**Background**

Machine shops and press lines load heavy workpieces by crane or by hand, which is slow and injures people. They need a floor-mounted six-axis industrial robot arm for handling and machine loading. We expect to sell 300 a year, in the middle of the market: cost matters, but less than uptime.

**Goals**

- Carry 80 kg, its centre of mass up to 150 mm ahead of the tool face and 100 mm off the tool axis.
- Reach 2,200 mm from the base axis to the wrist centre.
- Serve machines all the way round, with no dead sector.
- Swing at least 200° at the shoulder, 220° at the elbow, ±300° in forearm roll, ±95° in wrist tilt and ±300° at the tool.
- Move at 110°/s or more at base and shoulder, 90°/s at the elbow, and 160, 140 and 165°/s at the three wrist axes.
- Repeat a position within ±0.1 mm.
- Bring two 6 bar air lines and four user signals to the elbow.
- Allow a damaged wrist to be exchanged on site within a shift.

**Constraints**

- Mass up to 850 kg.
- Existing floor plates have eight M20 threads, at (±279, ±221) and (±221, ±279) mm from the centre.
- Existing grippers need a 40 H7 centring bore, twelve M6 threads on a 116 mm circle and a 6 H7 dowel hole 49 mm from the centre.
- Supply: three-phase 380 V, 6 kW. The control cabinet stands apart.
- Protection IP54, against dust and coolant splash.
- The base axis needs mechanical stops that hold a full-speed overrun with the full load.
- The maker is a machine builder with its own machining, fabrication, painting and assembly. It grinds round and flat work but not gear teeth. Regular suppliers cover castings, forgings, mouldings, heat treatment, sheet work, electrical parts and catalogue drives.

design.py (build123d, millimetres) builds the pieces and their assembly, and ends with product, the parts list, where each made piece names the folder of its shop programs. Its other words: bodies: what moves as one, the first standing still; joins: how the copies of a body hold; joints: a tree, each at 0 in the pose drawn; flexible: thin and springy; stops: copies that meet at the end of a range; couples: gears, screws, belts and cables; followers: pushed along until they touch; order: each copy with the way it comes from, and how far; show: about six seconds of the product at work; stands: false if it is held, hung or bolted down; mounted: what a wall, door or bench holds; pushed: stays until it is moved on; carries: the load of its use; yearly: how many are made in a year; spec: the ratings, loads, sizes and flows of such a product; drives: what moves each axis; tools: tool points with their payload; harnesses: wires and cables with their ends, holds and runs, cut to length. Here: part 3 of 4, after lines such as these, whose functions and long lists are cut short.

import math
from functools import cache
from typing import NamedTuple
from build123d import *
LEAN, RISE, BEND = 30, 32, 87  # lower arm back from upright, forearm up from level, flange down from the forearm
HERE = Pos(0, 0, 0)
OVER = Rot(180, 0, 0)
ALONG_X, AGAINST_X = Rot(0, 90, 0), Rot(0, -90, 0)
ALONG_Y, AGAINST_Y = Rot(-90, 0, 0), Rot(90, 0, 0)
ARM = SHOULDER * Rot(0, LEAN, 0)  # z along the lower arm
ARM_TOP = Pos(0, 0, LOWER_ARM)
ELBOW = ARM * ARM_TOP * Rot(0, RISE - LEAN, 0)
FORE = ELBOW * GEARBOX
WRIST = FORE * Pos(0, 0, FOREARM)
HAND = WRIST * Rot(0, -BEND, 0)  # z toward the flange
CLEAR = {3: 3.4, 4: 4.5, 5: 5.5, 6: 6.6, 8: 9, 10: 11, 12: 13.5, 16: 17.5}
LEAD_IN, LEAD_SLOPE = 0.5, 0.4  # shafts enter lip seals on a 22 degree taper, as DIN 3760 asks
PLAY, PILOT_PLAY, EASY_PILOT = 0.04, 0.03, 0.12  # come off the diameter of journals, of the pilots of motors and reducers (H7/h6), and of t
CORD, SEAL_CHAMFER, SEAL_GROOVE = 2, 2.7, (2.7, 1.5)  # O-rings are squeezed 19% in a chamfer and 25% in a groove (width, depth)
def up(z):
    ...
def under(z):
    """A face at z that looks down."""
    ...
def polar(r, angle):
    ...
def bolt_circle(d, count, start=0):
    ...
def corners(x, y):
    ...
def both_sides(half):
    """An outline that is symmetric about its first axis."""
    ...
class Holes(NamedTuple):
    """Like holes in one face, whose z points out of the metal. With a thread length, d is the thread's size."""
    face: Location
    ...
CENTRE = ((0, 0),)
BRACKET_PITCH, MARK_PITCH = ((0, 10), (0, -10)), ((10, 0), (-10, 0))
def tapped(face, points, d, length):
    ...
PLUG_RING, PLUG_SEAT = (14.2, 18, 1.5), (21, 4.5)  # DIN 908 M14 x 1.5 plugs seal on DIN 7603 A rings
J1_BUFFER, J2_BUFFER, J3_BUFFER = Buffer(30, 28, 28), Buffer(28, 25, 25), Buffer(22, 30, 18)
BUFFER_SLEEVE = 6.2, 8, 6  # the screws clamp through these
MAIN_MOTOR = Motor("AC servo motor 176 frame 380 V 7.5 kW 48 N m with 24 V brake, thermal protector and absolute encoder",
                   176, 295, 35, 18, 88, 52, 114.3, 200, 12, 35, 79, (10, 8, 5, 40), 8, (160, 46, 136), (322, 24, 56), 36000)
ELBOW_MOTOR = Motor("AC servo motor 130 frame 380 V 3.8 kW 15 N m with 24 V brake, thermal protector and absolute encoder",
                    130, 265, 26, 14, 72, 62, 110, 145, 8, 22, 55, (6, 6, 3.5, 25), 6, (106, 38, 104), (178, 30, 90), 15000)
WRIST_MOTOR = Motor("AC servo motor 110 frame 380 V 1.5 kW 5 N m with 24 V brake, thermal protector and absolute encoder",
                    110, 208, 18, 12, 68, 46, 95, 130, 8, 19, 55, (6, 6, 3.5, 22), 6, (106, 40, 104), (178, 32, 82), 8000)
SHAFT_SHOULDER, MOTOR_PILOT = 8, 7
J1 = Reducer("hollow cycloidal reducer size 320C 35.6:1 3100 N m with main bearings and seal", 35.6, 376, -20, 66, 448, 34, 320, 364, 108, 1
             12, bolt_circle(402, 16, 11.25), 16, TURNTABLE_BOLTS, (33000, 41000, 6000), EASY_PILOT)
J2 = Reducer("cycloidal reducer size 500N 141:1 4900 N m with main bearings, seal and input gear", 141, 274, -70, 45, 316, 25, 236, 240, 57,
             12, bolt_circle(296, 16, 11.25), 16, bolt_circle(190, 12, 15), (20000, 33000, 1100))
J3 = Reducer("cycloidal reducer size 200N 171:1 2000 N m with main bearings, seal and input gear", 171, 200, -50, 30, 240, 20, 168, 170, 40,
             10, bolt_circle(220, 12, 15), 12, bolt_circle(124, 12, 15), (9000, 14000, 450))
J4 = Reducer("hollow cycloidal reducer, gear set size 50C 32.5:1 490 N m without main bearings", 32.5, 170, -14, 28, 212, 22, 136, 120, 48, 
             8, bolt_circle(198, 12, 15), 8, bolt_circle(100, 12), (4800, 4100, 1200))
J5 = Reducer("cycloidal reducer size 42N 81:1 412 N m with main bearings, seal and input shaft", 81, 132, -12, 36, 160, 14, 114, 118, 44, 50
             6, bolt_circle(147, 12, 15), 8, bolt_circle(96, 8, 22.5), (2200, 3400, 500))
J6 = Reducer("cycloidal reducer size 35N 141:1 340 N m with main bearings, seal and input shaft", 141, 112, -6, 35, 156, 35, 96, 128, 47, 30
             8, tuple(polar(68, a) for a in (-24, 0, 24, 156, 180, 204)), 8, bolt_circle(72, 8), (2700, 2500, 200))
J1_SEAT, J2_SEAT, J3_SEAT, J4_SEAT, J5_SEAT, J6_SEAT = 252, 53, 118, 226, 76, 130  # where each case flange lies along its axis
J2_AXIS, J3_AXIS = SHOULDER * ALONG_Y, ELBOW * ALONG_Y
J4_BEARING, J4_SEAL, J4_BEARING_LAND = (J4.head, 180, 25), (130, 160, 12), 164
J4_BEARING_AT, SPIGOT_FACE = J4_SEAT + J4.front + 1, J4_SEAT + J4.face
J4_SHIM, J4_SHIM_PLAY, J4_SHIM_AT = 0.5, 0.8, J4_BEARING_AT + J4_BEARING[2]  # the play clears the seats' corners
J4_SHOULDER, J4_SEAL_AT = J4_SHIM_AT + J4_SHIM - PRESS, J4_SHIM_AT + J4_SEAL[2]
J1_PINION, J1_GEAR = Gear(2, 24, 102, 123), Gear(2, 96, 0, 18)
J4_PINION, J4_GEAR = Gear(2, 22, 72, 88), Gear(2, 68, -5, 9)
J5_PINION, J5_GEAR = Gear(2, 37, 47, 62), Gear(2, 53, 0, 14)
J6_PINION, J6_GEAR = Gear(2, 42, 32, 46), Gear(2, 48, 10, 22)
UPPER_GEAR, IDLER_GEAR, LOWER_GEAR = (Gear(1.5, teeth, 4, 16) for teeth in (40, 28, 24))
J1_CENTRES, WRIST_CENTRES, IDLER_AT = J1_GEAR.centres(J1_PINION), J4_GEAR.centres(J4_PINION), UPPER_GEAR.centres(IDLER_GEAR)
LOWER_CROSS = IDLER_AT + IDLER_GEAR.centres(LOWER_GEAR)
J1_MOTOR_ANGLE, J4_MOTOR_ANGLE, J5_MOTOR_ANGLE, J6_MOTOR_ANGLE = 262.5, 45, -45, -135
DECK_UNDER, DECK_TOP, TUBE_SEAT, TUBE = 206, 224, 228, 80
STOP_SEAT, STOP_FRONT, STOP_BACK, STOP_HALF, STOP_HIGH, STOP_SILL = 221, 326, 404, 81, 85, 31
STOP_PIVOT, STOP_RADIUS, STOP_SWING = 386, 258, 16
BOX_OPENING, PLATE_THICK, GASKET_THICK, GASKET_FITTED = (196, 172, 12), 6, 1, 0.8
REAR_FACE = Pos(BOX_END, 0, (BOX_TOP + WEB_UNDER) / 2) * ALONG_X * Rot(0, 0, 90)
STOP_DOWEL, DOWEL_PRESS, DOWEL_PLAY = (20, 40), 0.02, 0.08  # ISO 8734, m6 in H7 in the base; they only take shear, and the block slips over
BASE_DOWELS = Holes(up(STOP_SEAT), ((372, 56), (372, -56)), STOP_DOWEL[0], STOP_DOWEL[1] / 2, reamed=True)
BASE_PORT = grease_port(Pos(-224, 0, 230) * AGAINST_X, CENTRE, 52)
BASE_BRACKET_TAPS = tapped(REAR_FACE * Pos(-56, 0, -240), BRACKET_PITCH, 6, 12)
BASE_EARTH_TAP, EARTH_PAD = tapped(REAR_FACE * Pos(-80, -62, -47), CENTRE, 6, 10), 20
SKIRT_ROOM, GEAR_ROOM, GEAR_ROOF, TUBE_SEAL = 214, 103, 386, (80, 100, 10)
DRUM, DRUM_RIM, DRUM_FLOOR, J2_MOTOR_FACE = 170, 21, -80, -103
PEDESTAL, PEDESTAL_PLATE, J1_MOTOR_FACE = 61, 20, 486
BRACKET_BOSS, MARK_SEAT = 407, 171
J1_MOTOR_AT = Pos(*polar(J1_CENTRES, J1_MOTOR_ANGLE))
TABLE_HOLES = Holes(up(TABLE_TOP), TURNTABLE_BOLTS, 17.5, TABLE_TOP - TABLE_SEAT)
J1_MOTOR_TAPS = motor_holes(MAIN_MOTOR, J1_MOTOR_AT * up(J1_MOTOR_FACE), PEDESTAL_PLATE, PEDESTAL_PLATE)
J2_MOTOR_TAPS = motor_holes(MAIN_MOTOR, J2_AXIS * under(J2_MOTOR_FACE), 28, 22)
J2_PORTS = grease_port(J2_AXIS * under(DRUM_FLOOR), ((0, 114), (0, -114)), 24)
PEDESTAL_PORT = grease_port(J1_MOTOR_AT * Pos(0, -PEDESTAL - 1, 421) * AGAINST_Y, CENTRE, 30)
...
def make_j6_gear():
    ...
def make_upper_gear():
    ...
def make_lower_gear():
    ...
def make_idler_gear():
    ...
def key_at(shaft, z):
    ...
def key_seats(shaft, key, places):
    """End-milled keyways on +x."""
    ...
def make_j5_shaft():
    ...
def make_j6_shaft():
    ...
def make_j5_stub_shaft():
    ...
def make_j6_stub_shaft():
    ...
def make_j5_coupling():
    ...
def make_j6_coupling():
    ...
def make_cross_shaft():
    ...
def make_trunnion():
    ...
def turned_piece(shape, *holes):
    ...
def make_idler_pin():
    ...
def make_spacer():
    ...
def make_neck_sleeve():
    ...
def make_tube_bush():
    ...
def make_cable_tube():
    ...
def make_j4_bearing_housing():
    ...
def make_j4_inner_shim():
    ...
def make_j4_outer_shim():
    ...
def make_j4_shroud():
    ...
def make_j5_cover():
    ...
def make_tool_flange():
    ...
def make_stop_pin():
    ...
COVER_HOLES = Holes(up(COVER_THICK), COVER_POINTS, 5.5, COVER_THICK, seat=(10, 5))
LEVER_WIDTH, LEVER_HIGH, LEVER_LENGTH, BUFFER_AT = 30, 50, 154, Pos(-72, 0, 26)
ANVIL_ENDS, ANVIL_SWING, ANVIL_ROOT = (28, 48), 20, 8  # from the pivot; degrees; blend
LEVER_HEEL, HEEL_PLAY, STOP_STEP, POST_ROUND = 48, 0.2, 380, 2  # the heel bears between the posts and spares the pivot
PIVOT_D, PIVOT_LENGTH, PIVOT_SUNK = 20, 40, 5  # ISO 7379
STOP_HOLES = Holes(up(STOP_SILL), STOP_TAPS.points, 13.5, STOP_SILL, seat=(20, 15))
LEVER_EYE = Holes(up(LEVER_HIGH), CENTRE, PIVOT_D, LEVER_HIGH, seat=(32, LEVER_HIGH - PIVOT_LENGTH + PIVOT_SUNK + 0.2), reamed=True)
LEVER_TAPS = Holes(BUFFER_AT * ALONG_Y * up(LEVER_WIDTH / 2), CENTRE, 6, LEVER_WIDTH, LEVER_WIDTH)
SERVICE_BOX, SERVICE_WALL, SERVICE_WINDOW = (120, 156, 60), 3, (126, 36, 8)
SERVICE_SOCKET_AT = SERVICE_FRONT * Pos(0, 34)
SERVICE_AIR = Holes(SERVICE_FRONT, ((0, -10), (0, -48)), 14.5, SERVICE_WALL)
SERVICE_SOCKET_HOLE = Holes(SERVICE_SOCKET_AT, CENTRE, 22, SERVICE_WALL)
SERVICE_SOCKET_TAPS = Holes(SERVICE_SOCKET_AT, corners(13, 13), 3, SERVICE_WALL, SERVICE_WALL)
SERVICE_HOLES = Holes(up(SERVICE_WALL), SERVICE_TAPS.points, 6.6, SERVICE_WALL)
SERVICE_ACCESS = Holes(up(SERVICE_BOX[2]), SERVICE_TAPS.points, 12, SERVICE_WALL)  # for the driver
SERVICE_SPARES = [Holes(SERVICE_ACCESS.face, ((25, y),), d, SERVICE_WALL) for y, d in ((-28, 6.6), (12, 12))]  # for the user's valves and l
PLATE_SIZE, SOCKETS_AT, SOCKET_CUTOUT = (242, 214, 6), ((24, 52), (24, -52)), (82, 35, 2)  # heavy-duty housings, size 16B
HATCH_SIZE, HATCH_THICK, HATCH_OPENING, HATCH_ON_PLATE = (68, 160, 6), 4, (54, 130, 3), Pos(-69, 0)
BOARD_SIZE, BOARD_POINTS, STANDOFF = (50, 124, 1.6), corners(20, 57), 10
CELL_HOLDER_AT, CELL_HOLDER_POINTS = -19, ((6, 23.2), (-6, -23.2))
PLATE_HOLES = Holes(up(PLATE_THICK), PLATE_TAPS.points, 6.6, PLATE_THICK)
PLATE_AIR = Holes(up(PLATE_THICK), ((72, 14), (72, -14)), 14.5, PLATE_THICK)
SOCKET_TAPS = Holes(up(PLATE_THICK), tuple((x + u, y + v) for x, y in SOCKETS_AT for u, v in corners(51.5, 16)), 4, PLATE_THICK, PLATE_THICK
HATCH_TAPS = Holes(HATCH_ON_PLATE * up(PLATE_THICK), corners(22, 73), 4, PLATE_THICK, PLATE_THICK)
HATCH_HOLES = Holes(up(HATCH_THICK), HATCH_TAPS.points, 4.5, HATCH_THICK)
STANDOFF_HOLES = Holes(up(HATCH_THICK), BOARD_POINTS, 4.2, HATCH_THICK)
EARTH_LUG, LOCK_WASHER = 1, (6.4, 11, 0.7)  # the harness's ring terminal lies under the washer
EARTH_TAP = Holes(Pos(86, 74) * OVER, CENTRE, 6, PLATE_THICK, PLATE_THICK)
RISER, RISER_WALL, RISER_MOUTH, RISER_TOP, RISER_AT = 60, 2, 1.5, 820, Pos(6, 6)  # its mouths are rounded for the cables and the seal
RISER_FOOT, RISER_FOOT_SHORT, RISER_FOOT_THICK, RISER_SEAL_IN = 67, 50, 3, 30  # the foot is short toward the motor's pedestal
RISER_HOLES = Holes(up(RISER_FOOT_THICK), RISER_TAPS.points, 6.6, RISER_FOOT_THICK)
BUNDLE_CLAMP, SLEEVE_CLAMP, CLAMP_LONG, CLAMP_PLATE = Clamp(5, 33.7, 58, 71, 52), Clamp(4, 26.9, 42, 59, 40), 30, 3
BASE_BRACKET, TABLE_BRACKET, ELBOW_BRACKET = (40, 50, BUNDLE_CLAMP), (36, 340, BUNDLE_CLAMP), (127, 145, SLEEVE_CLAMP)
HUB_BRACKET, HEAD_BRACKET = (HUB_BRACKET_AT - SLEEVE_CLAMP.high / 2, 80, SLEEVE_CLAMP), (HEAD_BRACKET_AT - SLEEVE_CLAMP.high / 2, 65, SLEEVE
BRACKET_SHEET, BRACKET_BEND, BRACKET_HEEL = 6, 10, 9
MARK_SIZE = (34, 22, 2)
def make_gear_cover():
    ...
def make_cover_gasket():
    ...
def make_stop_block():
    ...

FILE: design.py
def lever_outline():
    half, squeeze = LEVER_WIDTH / 2, math.radians(ANVIL_SWING - STOP_SWING)
    back, front = ((-x, (half + J1_BUFFER.thick - x * math.sin(squeeze)) / math.cos(squeeze), 2) for x in ANVIL_ENDS)
    with BuildSketch() as s:
        Circle(LEVER_HEEL / 2)
        add(outline(both_sides([(-LEVER_LENGTH, half, 4), (front[0], half, ANVIL_ROOT), front, back, (back[0], half + 2, ANVIL_ROOT), (0, half + 2)])))
        fillet(s.vertices().filter_by(lambda v: abs(math.hypot(v.X, v.Y) - LEVER_HEEL / 2) < 0.01 and v.X < 0), ANVIL_ROOT)
    return s.sketch


def make_stop_lever():
    with BuildPart() as p:
        pad(lever_outline(), 0, LEVER_HIGH)
        fillet(p.faces().sort_by(Axis.Z)[-1].edges(), POST_ROUND)
        drill(LEVER_EYE, LEVER_TAPS)
    return p.part


@cache
def buffer_block(b):
    with BuildPart() as p:
        pad(oblong(b.length, b.width), 0, b.thick)
        drill(b.holes)
    return p.part


def make_stop_buffer():
    return buffer_block(J1_BUFFER)


def make_j2_buffer():
    return buffer_block(J2_BUFFER)


def make_j3_buffer():
    return buffer_block(J3_BUFFER)


def make_service_bracket():
    length, width, height = SERVICE_BOX
    with BuildPart() as p:
        middle = up(height / 2)
        pad(oblong(length, height, 2 * SERVICE_WALL), -width / 2, width / 2, middle * ALONG_Y)
        pocket(oblong(length - 2 * SERVICE_WALL, height - 2 * SERVICE_WALL, SERVICE_WALL), -width / 2, width / 2, middle * ALONG_Y)
        pocket(oblong(*SERVICE_WINDOW), 0, length / 2, middle * Plane.YZ.location)
        drill(SERVICE_AIR, SERVICE_SOCKET_HOLE, SERVICE_SOCKET_TAPS, SERVICE_HOLES, SERVICE_ACCESS, *SERVICE_SPARES)
    return p.part


def plate_blank():
    with BuildSketch() as s:
        RectangleRounded(*PLATE_SIZE)
        with Locations(*SOCKETS_AT):
            RectangleRounded(*SOCKET_CUTOUT, mode=Mode.SUBTRACT)
        with Locations(HATCH_ON_PLATE):
            RectangleRounded(*HATCH_OPENING, mode=Mode.SUBTRACT)
        for holes in (PLATE_HOLES, PLATE_AIR):
            add(discs(holes.d, holes.points), mode=Mode.SUBTRACT)
    return s.sketch


def make_connector_plate():
    with BuildPart() as p:
        pad(plate_blank(), 0, PLATE_THICK)
        drill(SOCKET_TAPS, HATCH_TAPS, EARTH_TAP)
    return p.part


def make_battery_hatch():
    with BuildPart() as p:
        pad(oblong(*HATCH_SIZE), 0, HATCH_THICK)
        drill(HATCH_HOLES, STANDOFF_HOLES)
    return p.part


def frame_gasket(size, opening, holes):
    with BuildPart() as p:
        pad(oblong(*size), 0, GASKET_THICK)
        pocket(oblong(*opening), 0, GASKET_THICK)
        pocket(discs(holes.d, holes.points), 0, GASKET_THICK)
    return p.part


def make_plate_gasket():
    return frame_gasket(PLATE_SIZE, BOX_OPENING, PLATE_HOLES)


def make_hatch_gasket():
    return frame_gasket(HATCH_SIZE, HATCH_OPENING, HATCH_HOLES)


def make_riser():
    with BuildPart() as p:
        pad(discs(RISER) - discs(RISER - 2 * RISER_WALL), BRACKET_BOSS, RISER_TOP)
        fillet(p.edges().filter_by(GeomType.CIRCLE).sort_by(SortBy.RADIUS)[:2], RISER_MOUTH)
    return p.part


def make_riser_foot():
    with BuildPart() as p:
        pad(outline(both_sides([(-RISER_FOOT_SHORT, RISER_FOOT, 40), (RISER_FOOT, RISER_FOOT, 60)])), 0, RISER_FOOT_THICK, Rot(0, 0, 90))
        pocket(discs(RISER + 0.3), 0, RISER_FOOT_THICK, RISER_AT)
        drill(RISER_HOLES)
    return p.part


def clamp_seat(reach, height):
    return Pos(reach, 0, height - CLAMP_LONG / 2)


def cable_bracket(reach, height, clamp):
    t = BRACKET_SHEET
    with BuildPart() as p:
        pad(outline([(-BRACKET_HEEL, 0), (reach, 0, BRACKET_BEND + t), (reach, height), (reach - t, height), (reach - t, t, BRACKET_BEND), (-BRACKET_HEEL, t)]),
            -clamp.wide / 2, clamp.wide / 2, AGAINST_Y)
        pocket(discs(6.6, clamp.points), -t, 0, clamp_seat(reach, height) * ALONG_X)
        pocket(discs(6.6, BRACKET_PITCH), 0, t)
    return p.part


def make_base_bracket():
    return cable_bracket(*BASE_BRACKET)


def make_turntable_bracket():
    return cable_bracket(*TABLE_BRACKET)


def make_hub_bracket():
    return cable_bracket(*HUB_BRACKET)


def make_head_bracket():
    return cable_bracket(*HEAD_BRACKET)


def make_elbow_bracket():
    return cable_bracket(*ELBOW_BRACKET)


@cache
def make_zero_mark():
    x, y, t = MARK_SIZE[0] / 2, MARK_SIZE[1] / 2, MARK_SIZE[2]
    with BuildPart() as p:
        pad(outline(both_sides([(-x, y, 2), (-1, y), (0, y - 3), (1, y), (x, y, 2)])), 0, t)
        pocket(discs(3.4, MARK_PITCH), 0, t)
    return p.part


def make_battery_board():
    with BuildPart() as p:
        pad(oblong(*BOARD_SIZE[:2]), 0, BOARD_SIZE[2])
        pocket(discs(3.2, BOARD_POINTS), 0, BOARD_SIZE[2])
        pocket(discs(2.6, CELL_HOLDER_POINTS), 0, BOARD_SIZE[2], Pos(0, CELL_HOLDER_AT))
    return p.part


# ================================================================ bought units
def motor_section(m):
    a, b = m.frame / 2, m.frame / 2 - m.notch
    c = m.circle / 2 / math.sqrt(2) - m.screw + 1
    quarter = [(a, b), (c, b), (b, c), (b, a)] if c > b + 3 else [(a, b), (b, b), (b, a)]
    return outline([p for turn in (1, 1j, -1, -1j) for x, y in quarter for z in [complex(x, y) * turn] for p in [(z.real, z.imag)]])


class MotorInside(NamedTuple):
    room: float
    rotor: float
    stack: tuple
    brake: tuple


def inside(m):
    return MotorInside(round(0.8 * m.frame), round(0.45 * m.frame), (-round(0.62 * m.length), -m.flange - 12), (14 - m.length, -round(0.76 * m.length)))


def socket_axis(m, socket):
    return up(-socket[0]) * (AGAINST_Y if socket[0] > m.length else ALONG_X)


def motor_socket(m, socket, root):
    _, d, reach = socket
    spin([(0, root), (d / 2, root), (d / 2, reach - 12), (d / 2 - 3, reach - 12), (d / 2 - 3, reach), (0, reach)], socket_axis(m, socket))


@cache
def make_motor_housing(m):
    with BuildPart() as p:
        pad(motor_section(m), -m.length, -m.flange)
        pad(oblong(m.frame, m.frame, m.screw + 2), -m.flange, 0)
        spin([(0, 0), ((m.pilot - PILOT_PLAY) / 2, 0), ((m.pilot - PILOT_PLAY) / 2, MOTOR_PILOT - LEAD_IN), (m.pilot / 2 - LEAD_IN, MOTOR_PILOT), (0, MOTOR_PILOT)])
        for socket in (m.power, m.signal):
            if socket[0] < m.length:
                motor_socket(m, socket, m.frame / 2 - 1)
        pocket(discs(inside(m).room), inside(m).brake[0], -m.flange)
        pocket(discs(m.shaft + 5), -m.length, MOTOR_PILOT)
        drill(Holes(HERE, bolt_circle(m.circle, 4, 45), CLEAR[m.screw], m.flange))
    return p.part


@cache
def make_motor_stator(m):
    with BuildPart() as p:
        pad(discs(inside(m).room), *inside(m).stack)
        pocket(discs(inside(m).rotor + 2), *inside(m).stack)
    return p.part


@cache
def make_motor_brake(m):
    with BuildPart() as p:
        pad(discs(inside(m).room), *inside(m).brake)
        pocket(discs(m.shaft + 5), *inside(m).brake)
    return p.part


@cache
def make_motor_encoder(m):
    with BuildPart() as p:
        pad(oblong(m.cap, m.cap, 6), -m.length - m.cap_length, -m.length)
        if m == WRIST_MOTOR:
            pad(oblong(m.cap + 18, m.cap + 18, 6), -m.length - 9, -m.length)
        if m.signal[0] > m.length:
            motor_socket(m, m.signal, m.cap / 2 - 2)
        pocket(discs(12), -m.length - 22, -m.length)
    return p.part


def motor_key_at(m):
    return SHAFT_SHOULDER + 2 + m.key[3] / 2


def shaft_end_tap(m):
    return tapped(up(m.shaft_length), CENTRE, m.end_screw, 20)


@cache
def make_motor_rotor(m):
    i, journal = inside(m), m.shaft + 5 - PLAY
    with BuildPart() as p:
        spin(Turned(-m.length - 20, ((10, -m.length + 2), (journal, i.brake[1] + 0.1), (journal + 10, i.stack[0]), (i.rotor, i.stack[1]),
                                     (journal + 10, -m.flange - 0.1), (journal, SHAFT_SHOULDER), (m.shaft - 0.02, m.shaft_length))).profile())
        key_seats(m.shaft, m.key, [motor_key_at(m)])
        drill(shaft_end_tap(m))
    return p.part


# Reducers. The hollow ones take a centre gear on their sleeve; the wrist's have a keyed input shaft.
THROUGH_BOLTED, BOLT_SINK = (J4, J5, J6), 9
J5_KEY_AT, J6_KEY_AT = 45, -19.5
SLEEVES = {J1: Turned(-6, ((J1.hollow - PLAY, 40), (J1.hollow + 10, 60), (J1.hollow - PLAY, J1_GEAR_AT - J1_SEAT), (96 - PLAY, 126)), ((86, 126),)),
           J4: Turned(J4_GEAR_AT + J4_GEAR_WEB - J4_SEAT, ((J4.hollow - PLAY, 2), (J4.hollow + 10, 14), (J4.hollow - PLAY, 42)), ((34, 42),)),
           J5: Turned(-14, ((J5.hollow - PLAY, 4), (J5.hollow + 10, 16), (J5.hollow - PLAY, 34), (TUBE_SHAFT, 58))),
           J6: Turned(-30, ((CORE_SHAFT, -10), (J6.hollow - PLAY, 10), (J6.hollow + 10, 20), (J6.hollow - PLAY, 36)))}
SLEEVE_TAPS = {J1: tapped(up(J1_GEAR_AT - J1_SEAT), J1_GEAR_HOLES.points, 6, 12), J4: tapped(under(SLEEVES[J4].start), J4_GEAR_HOLES.points, 5, 13)}
INPUT_GEARS = {J2: Turned(SHAFT_SHOULDER, ((54, 84), (J2.hollow - 1, 133)), ((35, 81), (9, 133))),
               J3: Turned(SHAFT_SHOULDER, ((36, 64), (J3.hollow - 1, 100)), ((22, 57), (6.6, 100)))}


def case_holes(r):
    if r == J6:
        return tapped(under(0), r.case_points, r.case_screw, 18)
    return Holes(up(r.thick), r.case_points, CLEAR[r.case_screw], r.thick)


def carrier_holes(r):
    if r in THROUGH_BOLTED:
        return Holes(under(r.rear), r.out_points, CLEAR[r.out_screw], r.face - r.rear, seat=(14, BOLT_SINK))
    return tapped(up(r.face), r.out_points, r.out_screw, 2 * r.out_screw)


def pin_ring(r, play):
    middle = (r.rear + r.front) / 2
    return [(r.carrier / 2 - play, middle - 8 - play), (r.carrier / 2 - 3 - play, middle - 8 - play),
            (r.carrier / 2 - 3 - play, middle + 8 + play), (r.carrier / 2 - play, middle + 8 + play)]


def make_reducer_case(r):
    nose, front = (J4_BEARING[1], J4_BEARING_AT - J4_SEAT) if r == J4 else (r.body, r.front)
    steps = ((r.body - r.play, 0), (r.flange - PLAY, r.thick)) + (((nose - r.play, front),) if front > r.thick else ())
    with BuildPart() as p:
        spin([*Turned(r.rear, steps).side(steps, 1), (r.carrier / 2, front), *pin_ring(r, 0)[::-1], (r.carrier / 2, r.rear)])
        if r == J4:  # its nose bears on the outer ring alone
            pocket(discs(J4_BEARING_LAND), r.front, front)
        if r == J5:  # an end shield carries its input shaft; the carrier's screws are reached through it
            pad(discs(r.body - 4), r.rear - 2.5, r.rear)
            pocket(discs(r.carrier), r.rear - 0.5, r.rear)
            pocket(discs(r.hollow), r.rear - 2.5, r.rear)
            pocket(discs(16, r.out_points), r.rear - 2.5, r.rear, Rot(0, 0, -BEND))
        drill(case_holes(r))
    return p.part


def make_reducer_carrier(r):
    journal, head = (r.carrier - PLAY) / 2, (r.head - r.play) / 2
    with BuildPart() as p:
        spin([(r.hollow / 2, r.rear), (journal, r.rear), *pin_ring(r, PLAY / 2), (journal, r.front + 1), (head, r.front + 1),
              (head, r.face - LEAD_IN), (head - LEAD_IN, r.face), (r.hollow / 2, r.face)])
        if r in SLEEVES:
            steps = SLEEVES[r].outside
            collar = steps.index(max(steps))
            pocket(discs(steps[collar][0] + 1), steps[collar - 1][1] - 0.05, steps[collar][1] + 0.05)
        if r == J6:
            pocket(discs(50), r.face - 4, r.face)
        drill(carrier_holes(r))
    return p.part


def make_reducer_input(r):
    with BuildPart() as p:
        spin((SLEEVES | INPUT_GEARS)[r].profile())
        if r in SLEEVE_TAPS:
            drill(SLEEVE_TAPS[r])
        elif r == J5:
            key_seats(TUBE_SHAFT, TUBE_KEY, [J5_KEY_AT])
        elif r == J6:
            key_seats(CORE_SHAFT, CORE_KEY, [J6_KEY_AT])
        else:
            m = MAIN_MOTOR if r == J2 else ELBOW_MOTOR
            keyway(m.shaft, m.key, SHAFT_SHOULDER, pinion_keyway_end(m))
    return p.part


@cache
def make_mitre(g):
    """The pitch cone's apex is the origin; a tooth stands on +x."""
    cone, virtual = g.module * g.teeth / math.sqrt(2), g.teeth * math.sqrt(2)
    toe = 1 - g.face / cone

    def on_cone(share, height):
        return share * (cone + height) / math.sqrt(2), share * (cone - height) / math.sqrt(2)

    flank = [polar(r, half_gap(g.module, virtual, r)) for r in (cone + g.module * h for h in (-1.25, -0.4, 0.4, 1.2))]
    gap = [outline(both_sides([(share * (x - cone), share * y) for x, y in flank]), Plane.XY.offset(share * cone)) for share in (toe - 0.05, 1.05)]
    with BuildPart() as cutter:
        loft([Rot(0, 45, 0) * section for section in gap], ruled=True)
    heel_foot, toe_foot = on_cone(1, -2 * g.module), on_cone(toe, -2 * g.module)
    with BuildPart() as p:
        spin([(g.bore / 2 + 0.01, toe_foot[1]), toe_foot, on_cone(toe, g.module), on_cone(1, g.module), heel_foot,
              (g.hub / 2, heel_foot[1]), (g.hub / 2, g.back), (g.bore / 2 + 0.01, g.back)])
        with PolarLocations(0, g.teeth, 180 / g.teeth):
            add(cutter.part, mode=Mode.SUBTRACT)
        keyway(g.bore, g.key, 0, g.back)
        drill(g.tap)
    return p.part


# ================================================================ standard parts
CAP_HEAD = {3: (5.5, 2.5), 4: (7, 3), 5: (8.5, 4), 6: (10, 5), 8: (13, 6), 10: (16, 8), 12: (18, 10), 16: (24, 14)}  # ISO 4762: head, key
BUTTON_HEAD = {3: (5.7, 2), 5: (9.5, 3), 6: (10.5, 4)}  # ISO 7380


def hexagon(flats):
    with BuildSketch() as s:
        RegularPolygon(flats / 2, 6, major_radius=False)
    return s.sketch


def shank(d, length):
    return [(0, -length), (d / 2 - 0.4, -length), (d / 2, 0.4 - length), (d / 2, 0)]


@cache
def make_screw(standard, d, length):
    with BuildPart() as p:
        if standard == "ISO4762":
            head, key = CAP_HEAD[d]
            spin([*shank(d, length), (head / 2, 0), (head / 2, 0.9 * d), (head / 2 - 0.1 * d, d), (0, d)])
            pocket(hexagon(key), 0.45 * d, d)
        elif standard == "ISO7380":
            head, key = BUTTON_HEAD[d]
            spin([*shank(d, length), (head / 2, 0), (head / 2, 0.08 * d), (0.45 * head, 0.22 * d), (0.24 * head, 0.55 * d), (0, 0.55 * d)])
            pocket(hexagon(key), 0.2 * d, d)
        else:
            spin([*shank(d, length), (0, 0)])
            pocket(hexagon(d / 2), -d / 2, 0)
    return p.part


@cache
def make_ring(bore, outside, width):
    with BuildPart() as p:
        spin([(bore / 2, 0), (outside / 2, 0), (outside / 2, width), (bore / 2, width)])
    return p.part


def raceway(bore, outside, width, play):
    land, crown = (bore / 2 + share * (outside - bore) + play for share in (0.19, 0.27))
    balls = [(land, width / 3 - play), (crown, width / 3 - play), (crown, 2 * width / 3 + play), (land, 2 * width / 3 + play)]
    return [(land, 0), *(balls if (bore, outside, width) in (SHAFT_BEARING, TILT_BEARING) else []), (land, width)]


@cache
def make_inner_ring(bore, outside, width):
    with BuildPart() as p:
        spin([(bore / 2, 0), *raceway(bore, outside, width, 0), (bore / 2, width)])
    return p.part


@cache
def make_outer_ring(bore, outside, width):
    with BuildPart() as p:
        spin([(outside / 2, 0), *raceway(bore, outside, width, PLAY / 2), (outside / 2, width)])
    return p.part


@cache
def make_lip_seal(bore, outside, width):
    """The lip looks toward +z."""
    r, rim, t = bore / 2, outside / 2, min(1, (outside - bore) / 12)
    with BuildPart() as p:
        spin([(r + t, 0), (rim, 0), (rim, width), (rim - 2 * t, width), (rim - 2 * t, 2 * t), (r + 3 * t, 2 * t), (r + 3 * t, width - t), (r + t, width - t),
              (r, width - 2 * t), (r, width - 3 * t)])
    return p.part


@cache
def make_o_ring(bore):
    with BuildPart() as p:
        Torus((bore + CORD) / 2, CORD / 2)
    return p.part


@cache
def make_key(key):
    with BuildPart() as p:
        pad((oblong if key == CORE_KEY else slot)(key[3], key[0]), -key[2], key[1] - key[2])
    return p.part


@cache
def make_circlip(groove, width):
    inner, thick = round(0.42 * groove), width - 0.1
    with BuildPart() as p:
        spin([(inner, 0), (groove / 2, 0), (groove / 2, thick), (inner, thick)], arc=325)
    return p.part


@cache
def make_shaft_ring(groove, outside, thick):
    with BuildPart() as p:
        spin([(groove / 2, 0), (outside / 2, 0), (outside / 2, thick), (groove / 2, thick)], Rot(0, 0, 10), arc=340)
    return p.part


def make_tilt_snap_ring():
    inside, groove, thick = TILT_RING
    with BuildPart() as p:
        spin([(inside / 2, 0), (groove / 2, 0), (groove / 2, thick), (inside / 2, thick)], arc=340)
    return p.part


def make_end_cap():
    r, width = END_CAP[0] / 2, END_CAP[1]
    with BuildPart() as p:
        spin([(0, 0), (r, 0), (r, -width), (r - 1.5, -width), (r - 1.5, -1.5), (0, -1.5)])
    return p.part


def make_riser_seal():
    return turned_piece(Turned(-RISER_SEAL_IN, ((RISER - 2 * RISER_WALL, 0), (RISER + 2, 4)), ((BUNDLE_CLAMP.bore, 4),), 1))


@cache
def make_harness_clamp(c):
    with BuildPart() as p:
        pad(oblong(CLAMP_LONG, c.wide, 8), 0, c.high + CLAMP_PLATE, ALONG_X)
        pocket(discs(c.bore, ((c.high / 2, 0),)), -CLAMP_LONG / 2, CLAMP_LONG / 2)
        chamfer(p.edges(Select.LAST).filter_by(GeomType.CIRCLE), 1)
        drill(c.taps, Holes(AGAINST_X, c.points, 6.6, c.high + CLAMP_PLATE - c.taps.thread))
    return p.part


@cache
def make_grease_plug():
    with BuildPart() as p:
        spin([*shank(14, 12), (9.5, 0), (9.5, 2.5), (9, 3), (0, 3)])
        pocket(hexagon(6), -4, 3)
    return p.part


def make_pivot_screw():
    r, top = PIVOT_D / 2 - PLAY, PIVOT_LENGTH + 14
    with BuildPart() as p:
        spin([*shank(16, 22), (r, 0), (r, PIVOT_LENGTH), (15, PIVOT_LENGTH), (15, top - 1), (14, top), (0, top)])
        pocket(hexagon(10), top - 8, top)
    return p.part


@cache
def make_dowel(d, length):
    return turned_piece(Turned(0, ((d, length),), edge=0.1 * d))


SEALING_WASHER = 5.7, 9, 1
FITTING_THREAD, FITTING_TAIL, SOCKET_TAIL, SOCKET_FLANGE = 16, 20, 16, 4


@cache
def make_air_fitting():
    with BuildPart() as p:
        spin([*shank(14, FITTING_THREAD), (8, 0), (8, 14), (6, 14), (6, 16), (7.5, 16), (7.5, 18), (0, 18)])
        spin([(0, -FITTING_THREAD), (5.5, -FITTING_THREAD), (5.5, 2 - FITTING_TAIL), (6.1, 2 - FITTING_TAIL), (6.1, -FITTING_TAIL), (0, -FITTING_TAIL)])
        pad(hexagon(19), 0, 5)
        pocket(discs(6), -FITTING_TAIL, 4)
        pocket(discs(8), 4, 18)
    return p.part


@cache
def make_fitting_nut():
    with BuildPart() as p:
        pad(hexagon(19), 0, 4)
        pocket(discs(14), 0, 4)
    return p.part


@cache
def make_base_socket():
    with BuildPart() as p:
        pad(oblong(113, 43, 4), 0, SOCKET_FLANGE)
        pad(oblong(93, 43, 5), SOCKET_FLANGE, 28)
        pad(oblong(SOCKET_CUTOUT[0] - 1, SOCKET_CUTOUT[1] - 1, 2), -SOCKET_TAIL, 0)
        pocket(oblong(85, 35, 3), 16, 28)
        pocket(discs(4.5, corners(51.5, 16)), 0, SOCKET_FLANGE)
    return p.part


def make_service_socket():
    with BuildPart() as p:
        pad(oblong(34, 34, 4), 0, 3)
        spin([(0, -SOCKET_TAIL), (10.5, -SOCKET_TAIL), (10.5, 0), (12, 0), (12, 10), (14, 10), (14, 22, 2), (0, 22)])
        pocket(discs(3.4, SERVICE_SOCKET_TAPS.points), 0, 3)
    return p.part


# ================================================================ places
def turned_by(angle):
    return Rot(0, 0, angle)


def meshing(angle, gear, toward, mate):
    """The angle of a mate that lies in the direction toward, when the gear stands at angle."""
    return toward + 180 + 180 / mate.teeth - (angle - toward) * gear.teeth / mate.teeth


J1_AT, J2_AT, J3_AT, J4_AT = up(J1_SEAT), J2_AXIS * up(J2_SEAT), J3_AXIS * up(J3_SEAT), FORE * up(J4_SEAT)
J2_OUT, J3_OUT = ARM * ALONG_Y * up(J2_SEAT), ARM * ARM_TOP * ALONG_Y * up(J3_SEAT)
J5_AT, J5_OUT, J6_AT = HAND * ALONG_Y * under(J5_SEAT + J5.thick), WRIST * ALONG_Y * under(J5_SEAT + J5.thick), HAND * up(J6_SEAT)
MOTORS = [MAIN_MOTOR, MAIN_MOTOR, ELBOW_MOTOR, WRIST_MOTOR, WRIST_MOTOR, WRIST_MOTOR]
MOTOR_AT = [J1_MOTOR_AT * under(J1_MOTOR_FACE), J2_AXIS * up(J2_MOTOR_FACE) * turned_by(90), J3_AXIS * up(J3_MOTOR_FACE),
            FORE * WRIST_MOTOR_AT[0], FORE * WRIST_MOTOR_AT[1], FORE * WRIST_MOTOR_AT[2] * turned_by(-90)]
ENCODER_AT = [MOTOR_AT[0] * turned_by(90), *MOTOR_AT[1:]]  # J1's socket is turned away from the riser
ROTOR_AT = [J1_MOTOR_AT * turned_by(meshing(0, J1_GEAR, J1_MOTOR_ANGLE, J1_PINION)) * under(J1_MOTOR_FACE), MOTOR_AT[1], MOTOR_AT[2],
            FORE * WRIST_MOTOR_AT[0] * turned_by(meshing(0, J4_GEAR, J4_MOTOR_ANGLE, J4_PINION)),
            FORE * WRIST_MOTOR_AT[1] * turned_by(meshing(0, J5_GEAR, J5_MOTOR_ANGLE, J5_PINION)),
            FORE * WRIST_MOTOR_AT[2] * turned_by(meshing(0, J6_GEAR, J6_MOTOR_ANGLE, J6_PINION))]
CHEEK = HAND * AGAINST_Y
UPPER_ANGLE = 180 / SMALL_MITRE.teeth - BEND
IDLER_ANGLE = meshing(UPPER_ANGLE, UPPER_GEAR, 90, IDLER_GEAR)
LOWER_ANGLE = meshing(IDLER_ANGLE, IDLER_GEAR, 90, LOWER_GEAR) + 9 * 360 / LOWER_GEAR.teeth  # its set screw faces the nose
CROSS_AT = [CHEEK * turned_by(UPPER_ANGLE), CHEEK * Pos(0, LOWER_CROSS) * turned_by(LOWER_ANGLE)]
IDLER = CHEEK * Pos(0, IDLER_AT)

J5_IN, J6_IN = J5_OUT * turned_by(180 / LARGE_MITRE.teeth), J6_AT * turned_by(180 / SMALL_MITRE.teeth - LOWER_ANGLE)
LARGE_MITRES = [WRIST * OVER, J5_IN * under(J5_SEAT + J5.thick)]
SMALL_MITRES = [WRIST, *CROSS_AT, J6_IN * up(LOWER_CROSS - J6_SEAT)]
J5_GEAR_AT, J6_GEAR_AT = FORE * up(J5_GEAR_SEAT), FORE * up(J6_GEAR_SEAT)
CROSS_BEARINGS = [*(at * up(z) for at in CROSS_AT for z in (CROSS_SEAT, CROSS_END - CROSS_BEARING[2])), WRIST * up(CROSS_SEAT)]
NECK_BEARING_AT, SHAFT_BEARINGS = WRIST * up(NECK_SEAT), [FORE * up(ROOT_SEAT), WRIST * up(SLEEVE_SEAT)]
NEEDLE_FLOORS = [mouth * up(-NEEDLE_SEAT.depth) for mouth in (FORE * NEEDLE_SEAT.face, WRIST * up(J5_STUB_END))]
SHAFT_SEALS = [FORE * ROOT_BORE.face * up(-ROOT_BORE.steps[0][1]), WRIST * up(NECK_SEAL_AT)]
MOTOR_KEYS = [at * key_at(m.shaft, motor_key_at(m)) for m, at in zip(MOTORS, ROTOR_AT)]
TUBE_KEYS = [*(FORE * key_at(TUBE_SHAFT, z) for z in TUBE_KEYS_AT), J5_IN * key_at(TUBE_SHAFT, J5_KEY_AT), WRIST * key_at(TUBE_SHAFT, J5_STUB_KEY_AT)]
CORE_KEYS = [FORE * key_at(CORE_SHAFT, *CORE_KEYS_AT), WRIST * key_at(CORE_SHAFT, J6_STUB_KEY_AT),
             *(at * key_at(CORE_SHAFT, z) for at in CROSS_AT for z in CROSS_KEYS_AT), J6_IN * key_at(CORE_SHAFT, J6_KEY_AT)]
COVER_AT, PLATE_AT, SERVICE = CHEEK * up(GASKET_FITTED - CHEEK_OUT), REAR_FACE * up(GASKET_FITTED), ELBOW * SERVICE_AT
HATCH_AT = PLATE_AT * HATCH_TAPS.face * up(GASKET_FITTED)
BOARD_PLACE = HATCH_AT * under(HATCH_THICK - STANDOFF)
EARTH_POINTS = [PLATE_AT * EARTH_TAP.face, ARM * ARM_EARTH_TAP.face, BASE_EARTH_TAP.face]
BASE_SOCKETS = [PLATE_AT * Pos(x, y, PLATE_THICK) for x, y in SOCKETS_AT]
LEVER_AT = Pos(STOP_PIVOT, 0, STOP_SEAT + STOP_SILL)
J1_BUFFERS = [LEVER_AT * BUFFER_AT * side * up(LEVER_WIDTH / 2) for side in (AGAINST_Y, ALONG_Y)]
J2_BUFFERS, J3_BUFFERS = [ARM * LUG_ENDS[0], EAR_BUFFER_TAP.face], [ARM * ARM_TOP * end for end in LEDGE_ENDS]
BUFFER_SLEEVES = [*J1_BUFFERS, *J2_BUFFERS, *J3_BUFFERS]
BRACKETS = [BASE_BRACKET_TAPS.face, TABLE_BRACKET_TAPS.face, ARM * HUB_BRACKET_TAPS.face, ARM * HEAD_BRACKET_TAPS.face, ELBOW * ELBOW_BRACKET_TAPS.face]
BRACKET_SIZES = BASE_BRACKET, TABLE_BRACKET, HUB_BRACKET, HEAD_BRACKET, ELBOW_BRACKET
CLAMPS = [at * clamp_seat(*size[:2]) for at, size in zip(BRACKETS, BRACKET_SIZES)]
MARKS = [TABLE_MARK_TAPS.face, ARM * ARM_MARK_TAPS.face]
FITTINGS = [*PLATE_AIR.places(PLATE_AT), *SERVICE_AIR.places(SERVICE)]
FITTING_NUTS = [at * under(-wall) for at, wall in zip(FITTINGS, (PLATE_THICK, PLATE_THICK, SERVICE_WALL, SERVICE_WALL))]
PLUGS = [*BASE_PORT.places(), *TABLE_PORT.places(), *PEDESTAL_PORT.places(), *J2_PORTS.places(), *J3_PORTS.places(ELBOW),
         *GEARBOX_PORT.places(ELBOW), *GEARBOX_DRAIN.places(ELBOW), *WRIST_PORT.places(WRIST), *TILT_COVER_PORT.places(HAND * ALONG_Y),
         *CHEEK_PORT.places(HAND), *NOSE_PORT.places(HAND), *FLANGE_PORT.places(HAND)]
BEHIND, AHEAD, SUNK = up(-CORD / 2), up(CORD / 2), up(-SEAL_GROOVE[1] / 2)
O_RINGS = {  # bore and places
    "Tube O-ring": (TUBE, [TUBE_BORE.face * BEHIND]),
    "J1 O-ring": (J1.body, [J1_AT * BEHIND]),
    "J2 O-ring": (J2.body, [J2_AT * BEHIND]),
    "J3 O-ring": (J3.body, [J3_AT * BEHIND]),
    "J4 O-ring": (J4.body, [J4_AT * BEHIND]),
    "J4 housing O-ring": (J4_BEARING[1], [J4_AT * up(J4.thick) * AHEAD]),
    "J5 O-ring": (J5.body, [J5_AT * up(J5.thick) * AHEAD, J5_AT * BEHIND]),
    "J6 O-ring": (J6.body, [J6_AT * BEHIND]),
    "Main motor O-ring": (114, [at * AHEAD for at in MOTOR_AT[:2]]),
    "Elbow motor O-ring": (ELBOW_MOTOR.pilot, [MOTOR_AT[2] * AHEAD]),
    "Wrist motor O-ring": (WRIST_MOTOR.pilot, [at * AHEAD for at in MOTOR_AT[3:]]),
    "Trunnion O-ring": (39, [WRIST * AGAINST_Y * up(TRUNNION_GROOVE_AT + SEAL_GROOVE[0] / 2)]),
    "Sleeve O-ring": (68, [WRIST * up(SLEEVE_GROOVE_AT + SEAL_GROOVE[0] / 2)]),
    **{f"J{axis} face O-ring": (g.bore, [link * g.face * SUNK])
       for axis, g, link in ((1, J1_GROOVE, HERE), (2, J2_GROOVE, ARM), (3, J3_GROOVE, ARM), (5, J5_GROOVE, WRIST), (6, J6_GROOVE, HAND))},
}


def set_screws(tap, bore, length, frames):
    """Their tips bear on the shaft."""
    return [at * Pos(-bore / 2 - length, 0, tap.face.position.Z) * AGAINST_X for at in frames]


SCREWS = {  # standard, thread, length and places. Cap screws are class 12.9; all but the earth screws are set in threadlocker.
    "Tube screw": ("ISO4762", 6, 16, CABLE_TUBE_HOLES.places()),
    "J1 case screw": ("ISO4762", 12, 55, case_holes(J1).places(J1_AT)),
    "J1 gear screw": ("ISO4762", 6, 20, J1_GEAR_HOLES.places(up(J1_GEAR_AT))),
    "Turntable screw": ("ISO4762", 16, 70, TABLE_HOLES.places()),
    "J2 case screw": ("ISO4762", 12, 45, case_holes(J2).places(J2_AT)),
    "Hub screw": ("ISO4762", 16, 55, HUB_HOLES.places(ARM)),
    "J3 case screw": ("ISO4762", 10, 40, case_holes(J3).places(J3_AT)),
    "Head screw": ("ISO4762", 12, 45, HEAD_HOLES.places(ARM)),
    "J4 case screw": ("ISO4762", 8, 70, J4_HOUSING_HOLES.places(FORE)),
    "Forearm screw": ("ISO4762", 8, 70, carrier_holes(J4).places(J4_AT)),
    "J4 gear screw": ("ISO4762", 5, 25, J4_GEAR_HOLES.places(FORE * up(J4_GEAR_AT))),
    "Collar screw": ("ISO4762", 8, 20, TIP_HOLES.places(FORE)),
    "Trunnion screw": ("ISO4762", 5, 35, TRUNNION_HOLES.places(WRIST * AGAINST_Y, SEALING_WASHER[2])),
    "J5 carrier screw": ("ISO4762", 8, 60, carrier_holes(J5).places(J5_OUT)),
    "J5 case screw": ("ISO4762", 6, 40, TILT_COVER_HOLES.places(HAND * ALONG_Y)),
    "J6 case screw": ("ISO4762", 8, 35, NOSE_HOLES.places(HAND)),
    "Flange screw": ("ISO4762", 8, 55, carrier_holes(J6).places(J6_AT)),
    "Cover screw": ("ISO4762", 5, 16, COVER_HOLES.places(COVER_AT)),
    "Main motor screw": ("ISO4762", 12, 35, [at for h in (J1_MOTOR_TAPS, J2_MOTOR_TAPS) for at in h.places(lift=MAIN_MOTOR.flange)]),
    "Elbow motor screw": ("ISO4762", 8, 30, J3_MOTOR_TAPS.places(ELBOW, ELBOW_MOTOR.flange)),
    "Wrist motor screw": ("ISO4762", 8, 25, [at for h in WRIST_MOTOR_TAPS for at in h.places(ELBOW, WRIST_MOTOR.flange)]),
    "J1 end screw": ("ISO4762", 8, 50, [ROTOR_AT[0] * up(PINIONS[J1_PINION].bore[1][1])]),
    "J2 end screw": ("ISO4762", 8, 70, [ROTOR_AT[1] * up(INPUT_GEARS[J2].end)]),
    "J3 end screw": ("ISO4762", 6, 60, [ROTOR_AT[2] * up(INPUT_GEARS[J3].end)]),
    "J4 end screw": ("ISO4762", 6, 45, [ROTOR_AT[3] * up(PINIONS[J4_PINION].bore[1][1])]),
    "Pinion screw": ("ISO4762", 6, 20, [at * up(PINIONS[J5_PINION].end) for at in ROTOR_AT[4:]]),
    "Cross shaft screw": ("ISO7380", 6, 16, [at * up(SPUR_AT + UPPER_GEAR.z1 + 3) for at in CROSS_AT]),
    "Idler screw": ("ISO7380", 6, 30, [IDLER * up(99)]),
    "Large set screw": ("ISO4026", 5, 6, set_screws(J5_GEAR_TAP, TUBE_SHAFT, 6, [J5_GEAR_AT]) + set_screws(LARGE_MITRE.tap, TUBE_SHAFT, 6, LARGE_MITRES)
                        + set_screws(J5_COUPLING_TAP, TUBE_SHAFT, 6, [WRIST])),
    "Small set screw": ("ISO4026", 4, 5, set_screws(J6_GEAR_TAP, CORE_SHAFT, 5, [J6_GEAR_AT]) + set_screws(SMALL_MITRE.tap, CORE_SHAFT, 5, SMALL_MITRES)),
    "Shroud screw": ("ISO7380", 5, 10, [at for h in SHROUD_HOLES for at in h.places(FORE, -PLAY)]),
    "Stop block screw": ("ISO4762", 12, 35, STOP_HOLES.places(up(STOP_SEAT))),
    "Buffer screw": ("ISO7380", 6, 16, [at * up(BUFFER_SLEEVE[2]) for at in BUFFER_SLEEVES]),
    "Plate screw": ("ISO4762", 6, 16, PLATE_HOLES.places(PLATE_AT)),
    "Hatch screw": ("ISO4762", 4, 10, HATCH_HOLES.places(HATCH_AT)),
    "Socket screw": ("ISO4762", 4, 10, SOCKET_TAPS.places(PLATE_AT, SOCKET_FLANGE)),
    "Earth screw": ("ISO4762", 6, 8, [at * up(EARTH_LUG + LOCK_WASHER[2]) for at in EARTH_POINTS]),
    "Bracket screw": ("ISO4762", 6, 16, [at * Pos(x, y, BRACKET_SHEET) for at in BRACKETS for x, y in BRACKET_PITCH]),
    "Long clamp screw": ("ISO4762", 6, 65, [at * AGAINST_X * Pos(x, y, BRACKET_SHEET) for at in CLAMPS[:2] for x, y in BUNDLE_CLAMP.points]),
    "Clamp screw": ("ISO4762", 6, 50, [at * AGAINST_X * Pos(x, y, BRACKET_SHEET) for at in CLAMPS[2:] for x, y in SLEEVE_CLAMP.points]),
    "Riser screw": ("ISO4762", 6, 12, RISER_HOLES.places(up(BRACKET_BOSS))),
    "Service screw": ("ISO4762", 6, 12, SERVICE_HOLES.places(SERVICE)),
    "Service socket screw": ("ISO7380", 3, 6, SERVICE_SOCKET_TAPS.places(SERVICE, 3)),
    "Board screw": ("ISO7380", 3, 6, [BOARD_PLACE * Pos(x, y, BOARD_SIZE[2]) for x, y in BOARD_POINTS]),
    "Mark screw": ("ISO7380", 3, 6, [at * Pos(x, y, MARK_SIZE[2]) for at in MARKS for x, y in MARK_PITCH]),
}


def screws(name):
    return [at * make_screw(*SCREWS[name][:3]) for at in SCREWS[name][3]]


def o_rings(name):
    return [at * make_o_ring(O_RINGS[name][0]) for at in O_RINGS[name][1]]


if __name__ == "__main__":
    assembly = Compound(children=[
        HERE * make_base(),  # Base-1
        HERE * make_turntable(),  # Turntable-1
        ARM * make_lower_arm(),  # Lower arm-1
        ELBOW * make_elbow_housing(),  # Elbow housing-1
        FORE * make_forearm(),  # Forearm-1
        WRIST * make_wrist_body(),  # Wrist body-1
        HAND * make_tilting_housing(),  # Tilting housing-1
        HAND * make_tool_flange(),  # Tool flange-1
        COVER_AT * make_gear_cover(),  # Gear cover-1
        CHEEK * up(-CHEEK_OUT) * make_cover_gasket(),  # Cover gasket-1
        HAND * ALONG_Y * make_j5_cover(),  # J5 cover-1
        FORE * make_j4_bearing_housing(),  # J4 bearing housing-1
        FORE * up(J4_SHIM_AT) * make_j4_inner_shim(),  # J4 inner shim-1
        FORE * up(J4_SHIM_AT) * make_j4_outer_shim(),  # J4 outer shim-1
        FORE * make_j4_shroud(),  # J4 shroud-1
        HERE * make_cable_tube(),  # Cable tube-1
        *[at * make_tube_bush() for at in (up(CABLE_TUBE.start), under(CABLE_TUBE.end))],  # Tube bush
        RISER_AT * make_riser(),  # Riser-1
        up(BRACKET_BOSS) * make_riser_foot(),  # Riser foot-1
        up(J1_GEAR_AT) * make_j1_gear(),  # J1 gear-1
        FORE * up(J4_GEAR_AT) * make_j4_gear(),  # J4 gear-1
        J5_GEAR_AT * make_j5_gear(),  # J5 gear-1
        J6_GEAR_AT * make_j6_gear(),  # J6 gear-1
        ROTOR_AT[0] * make_j1_pinion(),  # J1 pinion-1
        ROTOR_AT[3] * make_j4_pinion(),  # J4 pinion-1
        ROTOR_AT[4] * make_j5_pinion(),  # J5 pinion-1
        ROTOR_AT[5] * make_j6_pinion(),  # J6 pinion-1
        FORE * make_j5_shaft(),  # J5 shaft-1
        FORE * make_j6_shaft(),  # J6 shaft-1
        WRIST * make_j5_coupling(),  # J5 coupling-1
        WRIST * make_j6_coupling(),  # J6 coupling-1
        WRIST * make_j5_stub_shaft(),  # J5 stub shaft-1
        WRIST * make_j6_stub_shaft(),  # J6 stub shaft-1
        WRIST * make_neck_sleeve(),  # Neck sleeve-1
        WRIST * AGAINST_Y * make_trunnion(),  # Trunnion-1
        *[at * make_cross_shaft() for at in CROSS_AT],  # Cross shaft
        CROSS_AT[0] * up(SPUR_AT) * make_upper_gear(),  # Upper gear-1
        CROSS_AT[1] * up(SPUR_AT) * make_lower_gear(),  # Lower gear-1
        IDLER * up(SPUR_AT) * turned_by(IDLER_ANGLE) * make_idler_gear(),  # Idler gear-1
        IDLER * make_idler_pin(),  # Idler pin-1
        *[at * up(CROSS_END) * make_spacer() for at in CROSS_AT],  # Spacer
        up(STOP_SEAT) * make_stop_block(),  # Stop block-1
        LEVER_AT * make_stop_lever(),  # Stop lever-1
        *[at * make_stop_buffer() for at in J1_BUFFERS],  # Stop buffer
        *[at * make_j2_buffer() for at in J2_BUFFERS],  # J2 buffer
        *[at * make_j3_buffer() for at in J3_BUFFERS],  # J3 buffer
        STOP_PIN_AT * make_stop_pin(),  # Stop pin-1
        PLATE_AT * make_connector_plate(),  # Connector plate-1
        REAR_FACE * make_plate_gasket(),  # Plate gasket-1
        HATCH_AT * make_battery_hatch(),  # Battery hatch-1
        PLATE_AT * HATCH_TAPS.face * make_hatch_gasket(),  # Hatch gasket-1
        BOARD_PLACE * make_battery_board(),  # Battery board-1
        SERVICE * make_service_bracket(),  # Service bracket-1
        BRACKETS[0] * make_base_bracket(),  # Base bracket-1
        BRACKETS[1] * make_turntable_bracket(),  # Turntable bracket-1
        BRACKETS[2] * make_hub_bracket(),  # Hub bracket-1
        BRACKETS[3] * make_head_bracket(),  # Head bracket-1
        BRACKETS[4] * make_elbow_bracket(),  # Elbow bracket-1
        *[at * make_zero_mark() for at in MARKS],  # Zero mark
        J1_AT * make_reducer_case(J1),  # J1 case-1
        J1_AT * make_reducer_carrier(J1),  # J1 carrier-1
        J1_AT * make_reducer_input(J1),  # J1 input-1
        J2_AT * make_reducer_case(J2),  # J2 case-1
        J2_OUT * make_reducer_carrier(J2),  # J2 carrier-1
        ROTOR_AT[1] * make_reducer_input(J2),  # J2 input-1
        J3_AT * make_reducer_case(J3),  # J3 case-1
        J3_OUT * make_reducer_carrier(J3),  # J3 carrier-1
        ROTOR_AT[2] * make_reducer_input(J3),  # J3 input-1
        J4_AT * make_reducer_case(J4),  # J4 case-1
        J4_AT * make_reducer_carrier(J4),  # J4 carrier-1
        J4_AT * make_reducer_input(J4),  # J4 input-1
        J5_AT * make_reducer_case(J5),  # J5 case-1
        J5_OUT * make_reducer_carrier(J5),  # J5 carrier-1
        J5_IN * make_reducer_input(J5),  # J5 input-1
        J6_AT * make_reducer_case(J6),  # J6 case-1
        J6_AT * make_reducer_carrier(J6),  # J6 carrier-1
        J6_IN * make_reducer_input(J6),  # J6 input-1
        *[at * make_motor_housing(MAIN_MOTOR) for at in MOTOR_AT[:2]],  # Main motor housing

        *[at * make_motor_stator(MAIN_MOTOR) for at in MOTOR_AT[:2]],  # Main motor stator
        *[at * make_motor_brake(MAIN_MOTOR) for at in MOTOR_AT[:2]],  # Main motor brake
        *[at * make_motor_encoder(MAIN_MOTOR) for at in ENCODER_AT[:2]],  # Main motor encoder
        *[at * make_motor_rotor(MAIN_MOTOR) for at in ROTOR_AT[:2]],  # Main motor rotor
        *[at * make_key(MAIN_MOTOR.key) for at in MOTOR_KEYS[:2]],  # Main motor key
        *[at * make_motor_housing(ELBOW_MOTOR) for at in MOTOR_AT[2:3]],  # Elbow motor housing
        *[at * make_motor_stator(ELBOW_MOTOR) for at in MOTOR_AT[2:3]],  # Elbow motor stator
        *[at * make_motor_brake(ELBOW_MOTOR) for at in MOTOR_AT[2:3]],  # Elbow motor brake
        *[at * make_motor_encoder(ELBOW_MOTOR) for at in MOTOR_AT[2:3]],  # Elbow motor encoder
        *[at * make_motor_rotor(ELBOW_MOTOR) for at in ROTOR_AT[2:3]],  # Elbow motor rotor
        *[at * make_key(ELBOW_MOTOR.key) for at in MOTOR_KEYS[2:3]],  # Elbow motor key
        *[at * make_motor_housing(WRIST_MOTOR) for at in MOTOR_AT[3:]],  # Wrist motor housing
        *[at * make_motor_stator(WRIST_MOTOR) for at in MOTOR_AT[3:]],  # Wrist motor stator
        *[at * make_motor_brake(WRIST_MOTOR) for at in MOTOR_AT[3:]],  # Wrist motor brake
        *[at * make_motor_encoder(WRIST_MOTOR) for at in MOTOR_AT[3:]],  # Wrist motor encoder
        *[at * make_motor_rotor(WRIST_MOTOR) for at in ROTOR_AT[3:]],  # Wrist motor rotor
        *[at * make_key(WRIST_MOTOR.key) for at in MOTOR_KEYS[3:]],  # Wrist motor key
        *[at * make_mitre(LARGE_MITRE) for at in LARGE_MITRES],  # Large mitre gear
        *[at * make_mitre(SMALL_MITRE) for at in SMALL_MITRES],  # Small mitre gear
        *[at * make_key(TUBE_KEY) for at in TUBE_KEYS],  # Large key
        *[at * make_key(CORE_KEY) for at in CORE_KEYS],  # Small key
        FORE * up(J4_GEAR_AT + TAIL_SEAT) * make_ring(TUBE_SHAFT + PLAY, *TAIL_BEARING[1:]),  # Tail bearing-1
        FORE * up(J4_BEARING_AT) * make_inner_ring(*J4_BEARING),  # J4 bearing inner-1
        FORE * up(J4_BEARING_AT) * make_outer_ring(*J4_BEARING),  # J4 bearing outer-1
        FORE * under(J4_SEAL_AT) * make_lip_seal(*J4_SEAL),  # J4 seal-1
        *[at * make_inner_ring(*SHAFT_BEARING) for at in SHAFT_BEARINGS],  # Shaft bearing inner
        *[at * make_outer_ring(*SHAFT_BEARING) for at in SHAFT_BEARINGS],  # Shaft bearing outer
        WRIST * up(CORE_SEAT) * make_inner_ring(*CORE_BEARING),  # Core bearing inner-1
        WRIST * up(CORE_SEAT) * make_outer_ring(*CORE_BEARING),  # Core bearing outer-1
        NECK_BEARING_AT * make_inner_ring(*NECK_BEARING),  # Neck bearing inner-1
        NECK_BEARING_AT * make_outer_ring(*NECK_BEARING),  # Neck bearing outer-1
        CHEEK * up(TILT_SEAT) * make_inner_ring(*TILT_BEARING),  # Tilt bearing inner-1
        CHEEK * up(TILT_SEAT) * make_outer_ring(*TILT_BEARING),  # Tilt bearing outer-1
        IDLER * up(88) * make_inner_ring(*IDLER_BEARING),  # Idler bearing inner-1
        IDLER * up(88) * make_outer_ring(*IDLER_BEARING),  # Idler bearing outer-1
        *[at * make_inner_ring(*CROSS_BEARING) for at in CROSS_BEARINGS],  # Cross bearing inner
        *[at * make_outer_ring(*CROSS_BEARING) for at in CROSS_BEARINGS],  # Cross bearing outer
        *[at * up(CORE_SEAL[2] + 1) * make_ring(CORE_SHAFT + PLAY, *NEEDLE_BEARING[1:]) for at in NEEDLE_FLOORS],  # Needle bearing
        *[at * make_lip_seal(*CORE_SEAL) for at in NEEDLE_FLOORS],  # J6 shaft seal
        *[at * make_lip_seal(*SHAFT_SEAL) for at in SHAFT_SEALS],  # J5 shaft seal
        WRIST * up(FRONT_MOUTH - LEAD_IN) * make_end_cap(),  # End cap-1
        *[at * up(z) * make_shaft_ring(*TUBE_CLIP) for at, grooves in ((FORE, TUBE_CLIPS_AT), (WRIST, J5_STUB_CLIPS_AT)) for z in grooves],  # J5 shaft ring
        *[at * up(z) * make_shaft_ring(*CORE_CLIP) for at, grooves in ((FORE, CORE_CLIPS_AT), (WRIST, J6_STUB_CLIPS_AT)) for z in grooves],  # J6 shaft ring
        *[NECK_BEARING_AT * up(z) * make_ring(*LARGE_SHIM) for z in (-LARGE_SHIM[2], NECK_BEARING[2])],  # Large shim
        *[at * up(SMALL_MITRE_BACK) * make_ring(*SMALL_SHIM) for at in SMALL_MITRES[:3]],  # Small shim
        NECK_BEARING_AT * up(NECK_BEARING[2]) * make_ring(*NECK_WASHER),  # Neck washer-1
        WRIST_DOWEL.places(WRIST, -WRIST_DOWEL.depth)[0] * make_dowel(*COLLAR_DOWEL),  # Collar dowel-1
        *[at * make_ring(*SEALING_WASHER) for at in TRUNNION_HOLES.places(WRIST * AGAINST_Y)],  # Sealing washer
        WRIST * COUPLING_PIN_AT * up(-COUPLING_PIN[1] / 2) * make_dowel(*COUPLING_PIN),  # Coupling pin-1
        FORE * under(ROOT_SEAT) * make_circlip(*ROOT_GROOVE),  # Root circlip-1
        WRIST * under(SLEEVE_BACK) * make_circlip(*NECK_GROOVE),  # Neck circlip-1
        CHEEK * up(TILT_RING_AT) * make_tilt_snap_ring(),  # Tilt snap ring-1
        *[at * make_circlip(*CLIP_GROOVE) for at in (*(c * up(CROSS_END) for c in CROSS_AT), WRIST * up(FRONT_CLIP))],  # Circlip
        *[at * make_ring(6.4, 17, 3) for at in (*(c * up(SPUR_AT + UPPER_GEAR.z1) for c in CROSS_AT), IDLER * up(96))],  # End washer
        under(GEAR_ROOF + TUBE_SEAL[2]) * make_lip_seal(*TUBE_SEAL),  # Tube seal-1
        CHEEK * up(TILT_SEAT - 9) * make_lip_seal(*TILT_SEAL),  # Tilt seal-1
        *[at * make_ring(*PLUG_RING) for at in PLUGS],  # Plug ring
        *[at * up(PLUG_RING[2]) * make_grease_plug() for at in PLUGS],  # Grease plug
        LEVER_AT * up(-PIVOT_SUNK) * make_pivot_screw(),  # Pivot screw-1
        *[at * make_dowel(STOP_DOWEL[0] + DOWEL_PRESS, STOP_DOWEL[1]) for at in BASE_DOWELS.places(lift=-BASE_DOWELS.depth)],  # Stop dowel
        *[at * make_ring(*BUFFER_SLEEVE) for at in BUFFER_SLEEVES],  # Buffer sleeve
        *[at * make_harness_clamp(BUNDLE_CLAMP) for at in CLAMPS[:2]],  # Bundle clamp
        *[at * make_harness_clamp(SLEEVE_CLAMP) for at in CLAMPS[2:]],  # Sleeve clamp
        RISER_AT * up(RISER_TOP) * make_riser_seal(),  # Riser seal-1
        BASE_SOCKETS[0] * make_base_socket(),  # Power socket-1
        BASE_SOCKETS[1] * make_base_socket(),  # Signal socket-1
        SERVICE * SERVICE_SOCKET_AT * make_service_socket(),  # Service socket-1
        *[at * up(EARTH_LUG) * make_ring(*LOCK_WASHER) for at in EARTH_POINTS],  # Earth lock washer
        *[at * make_air_fitting() for at in FITTINGS],  # Air fitting
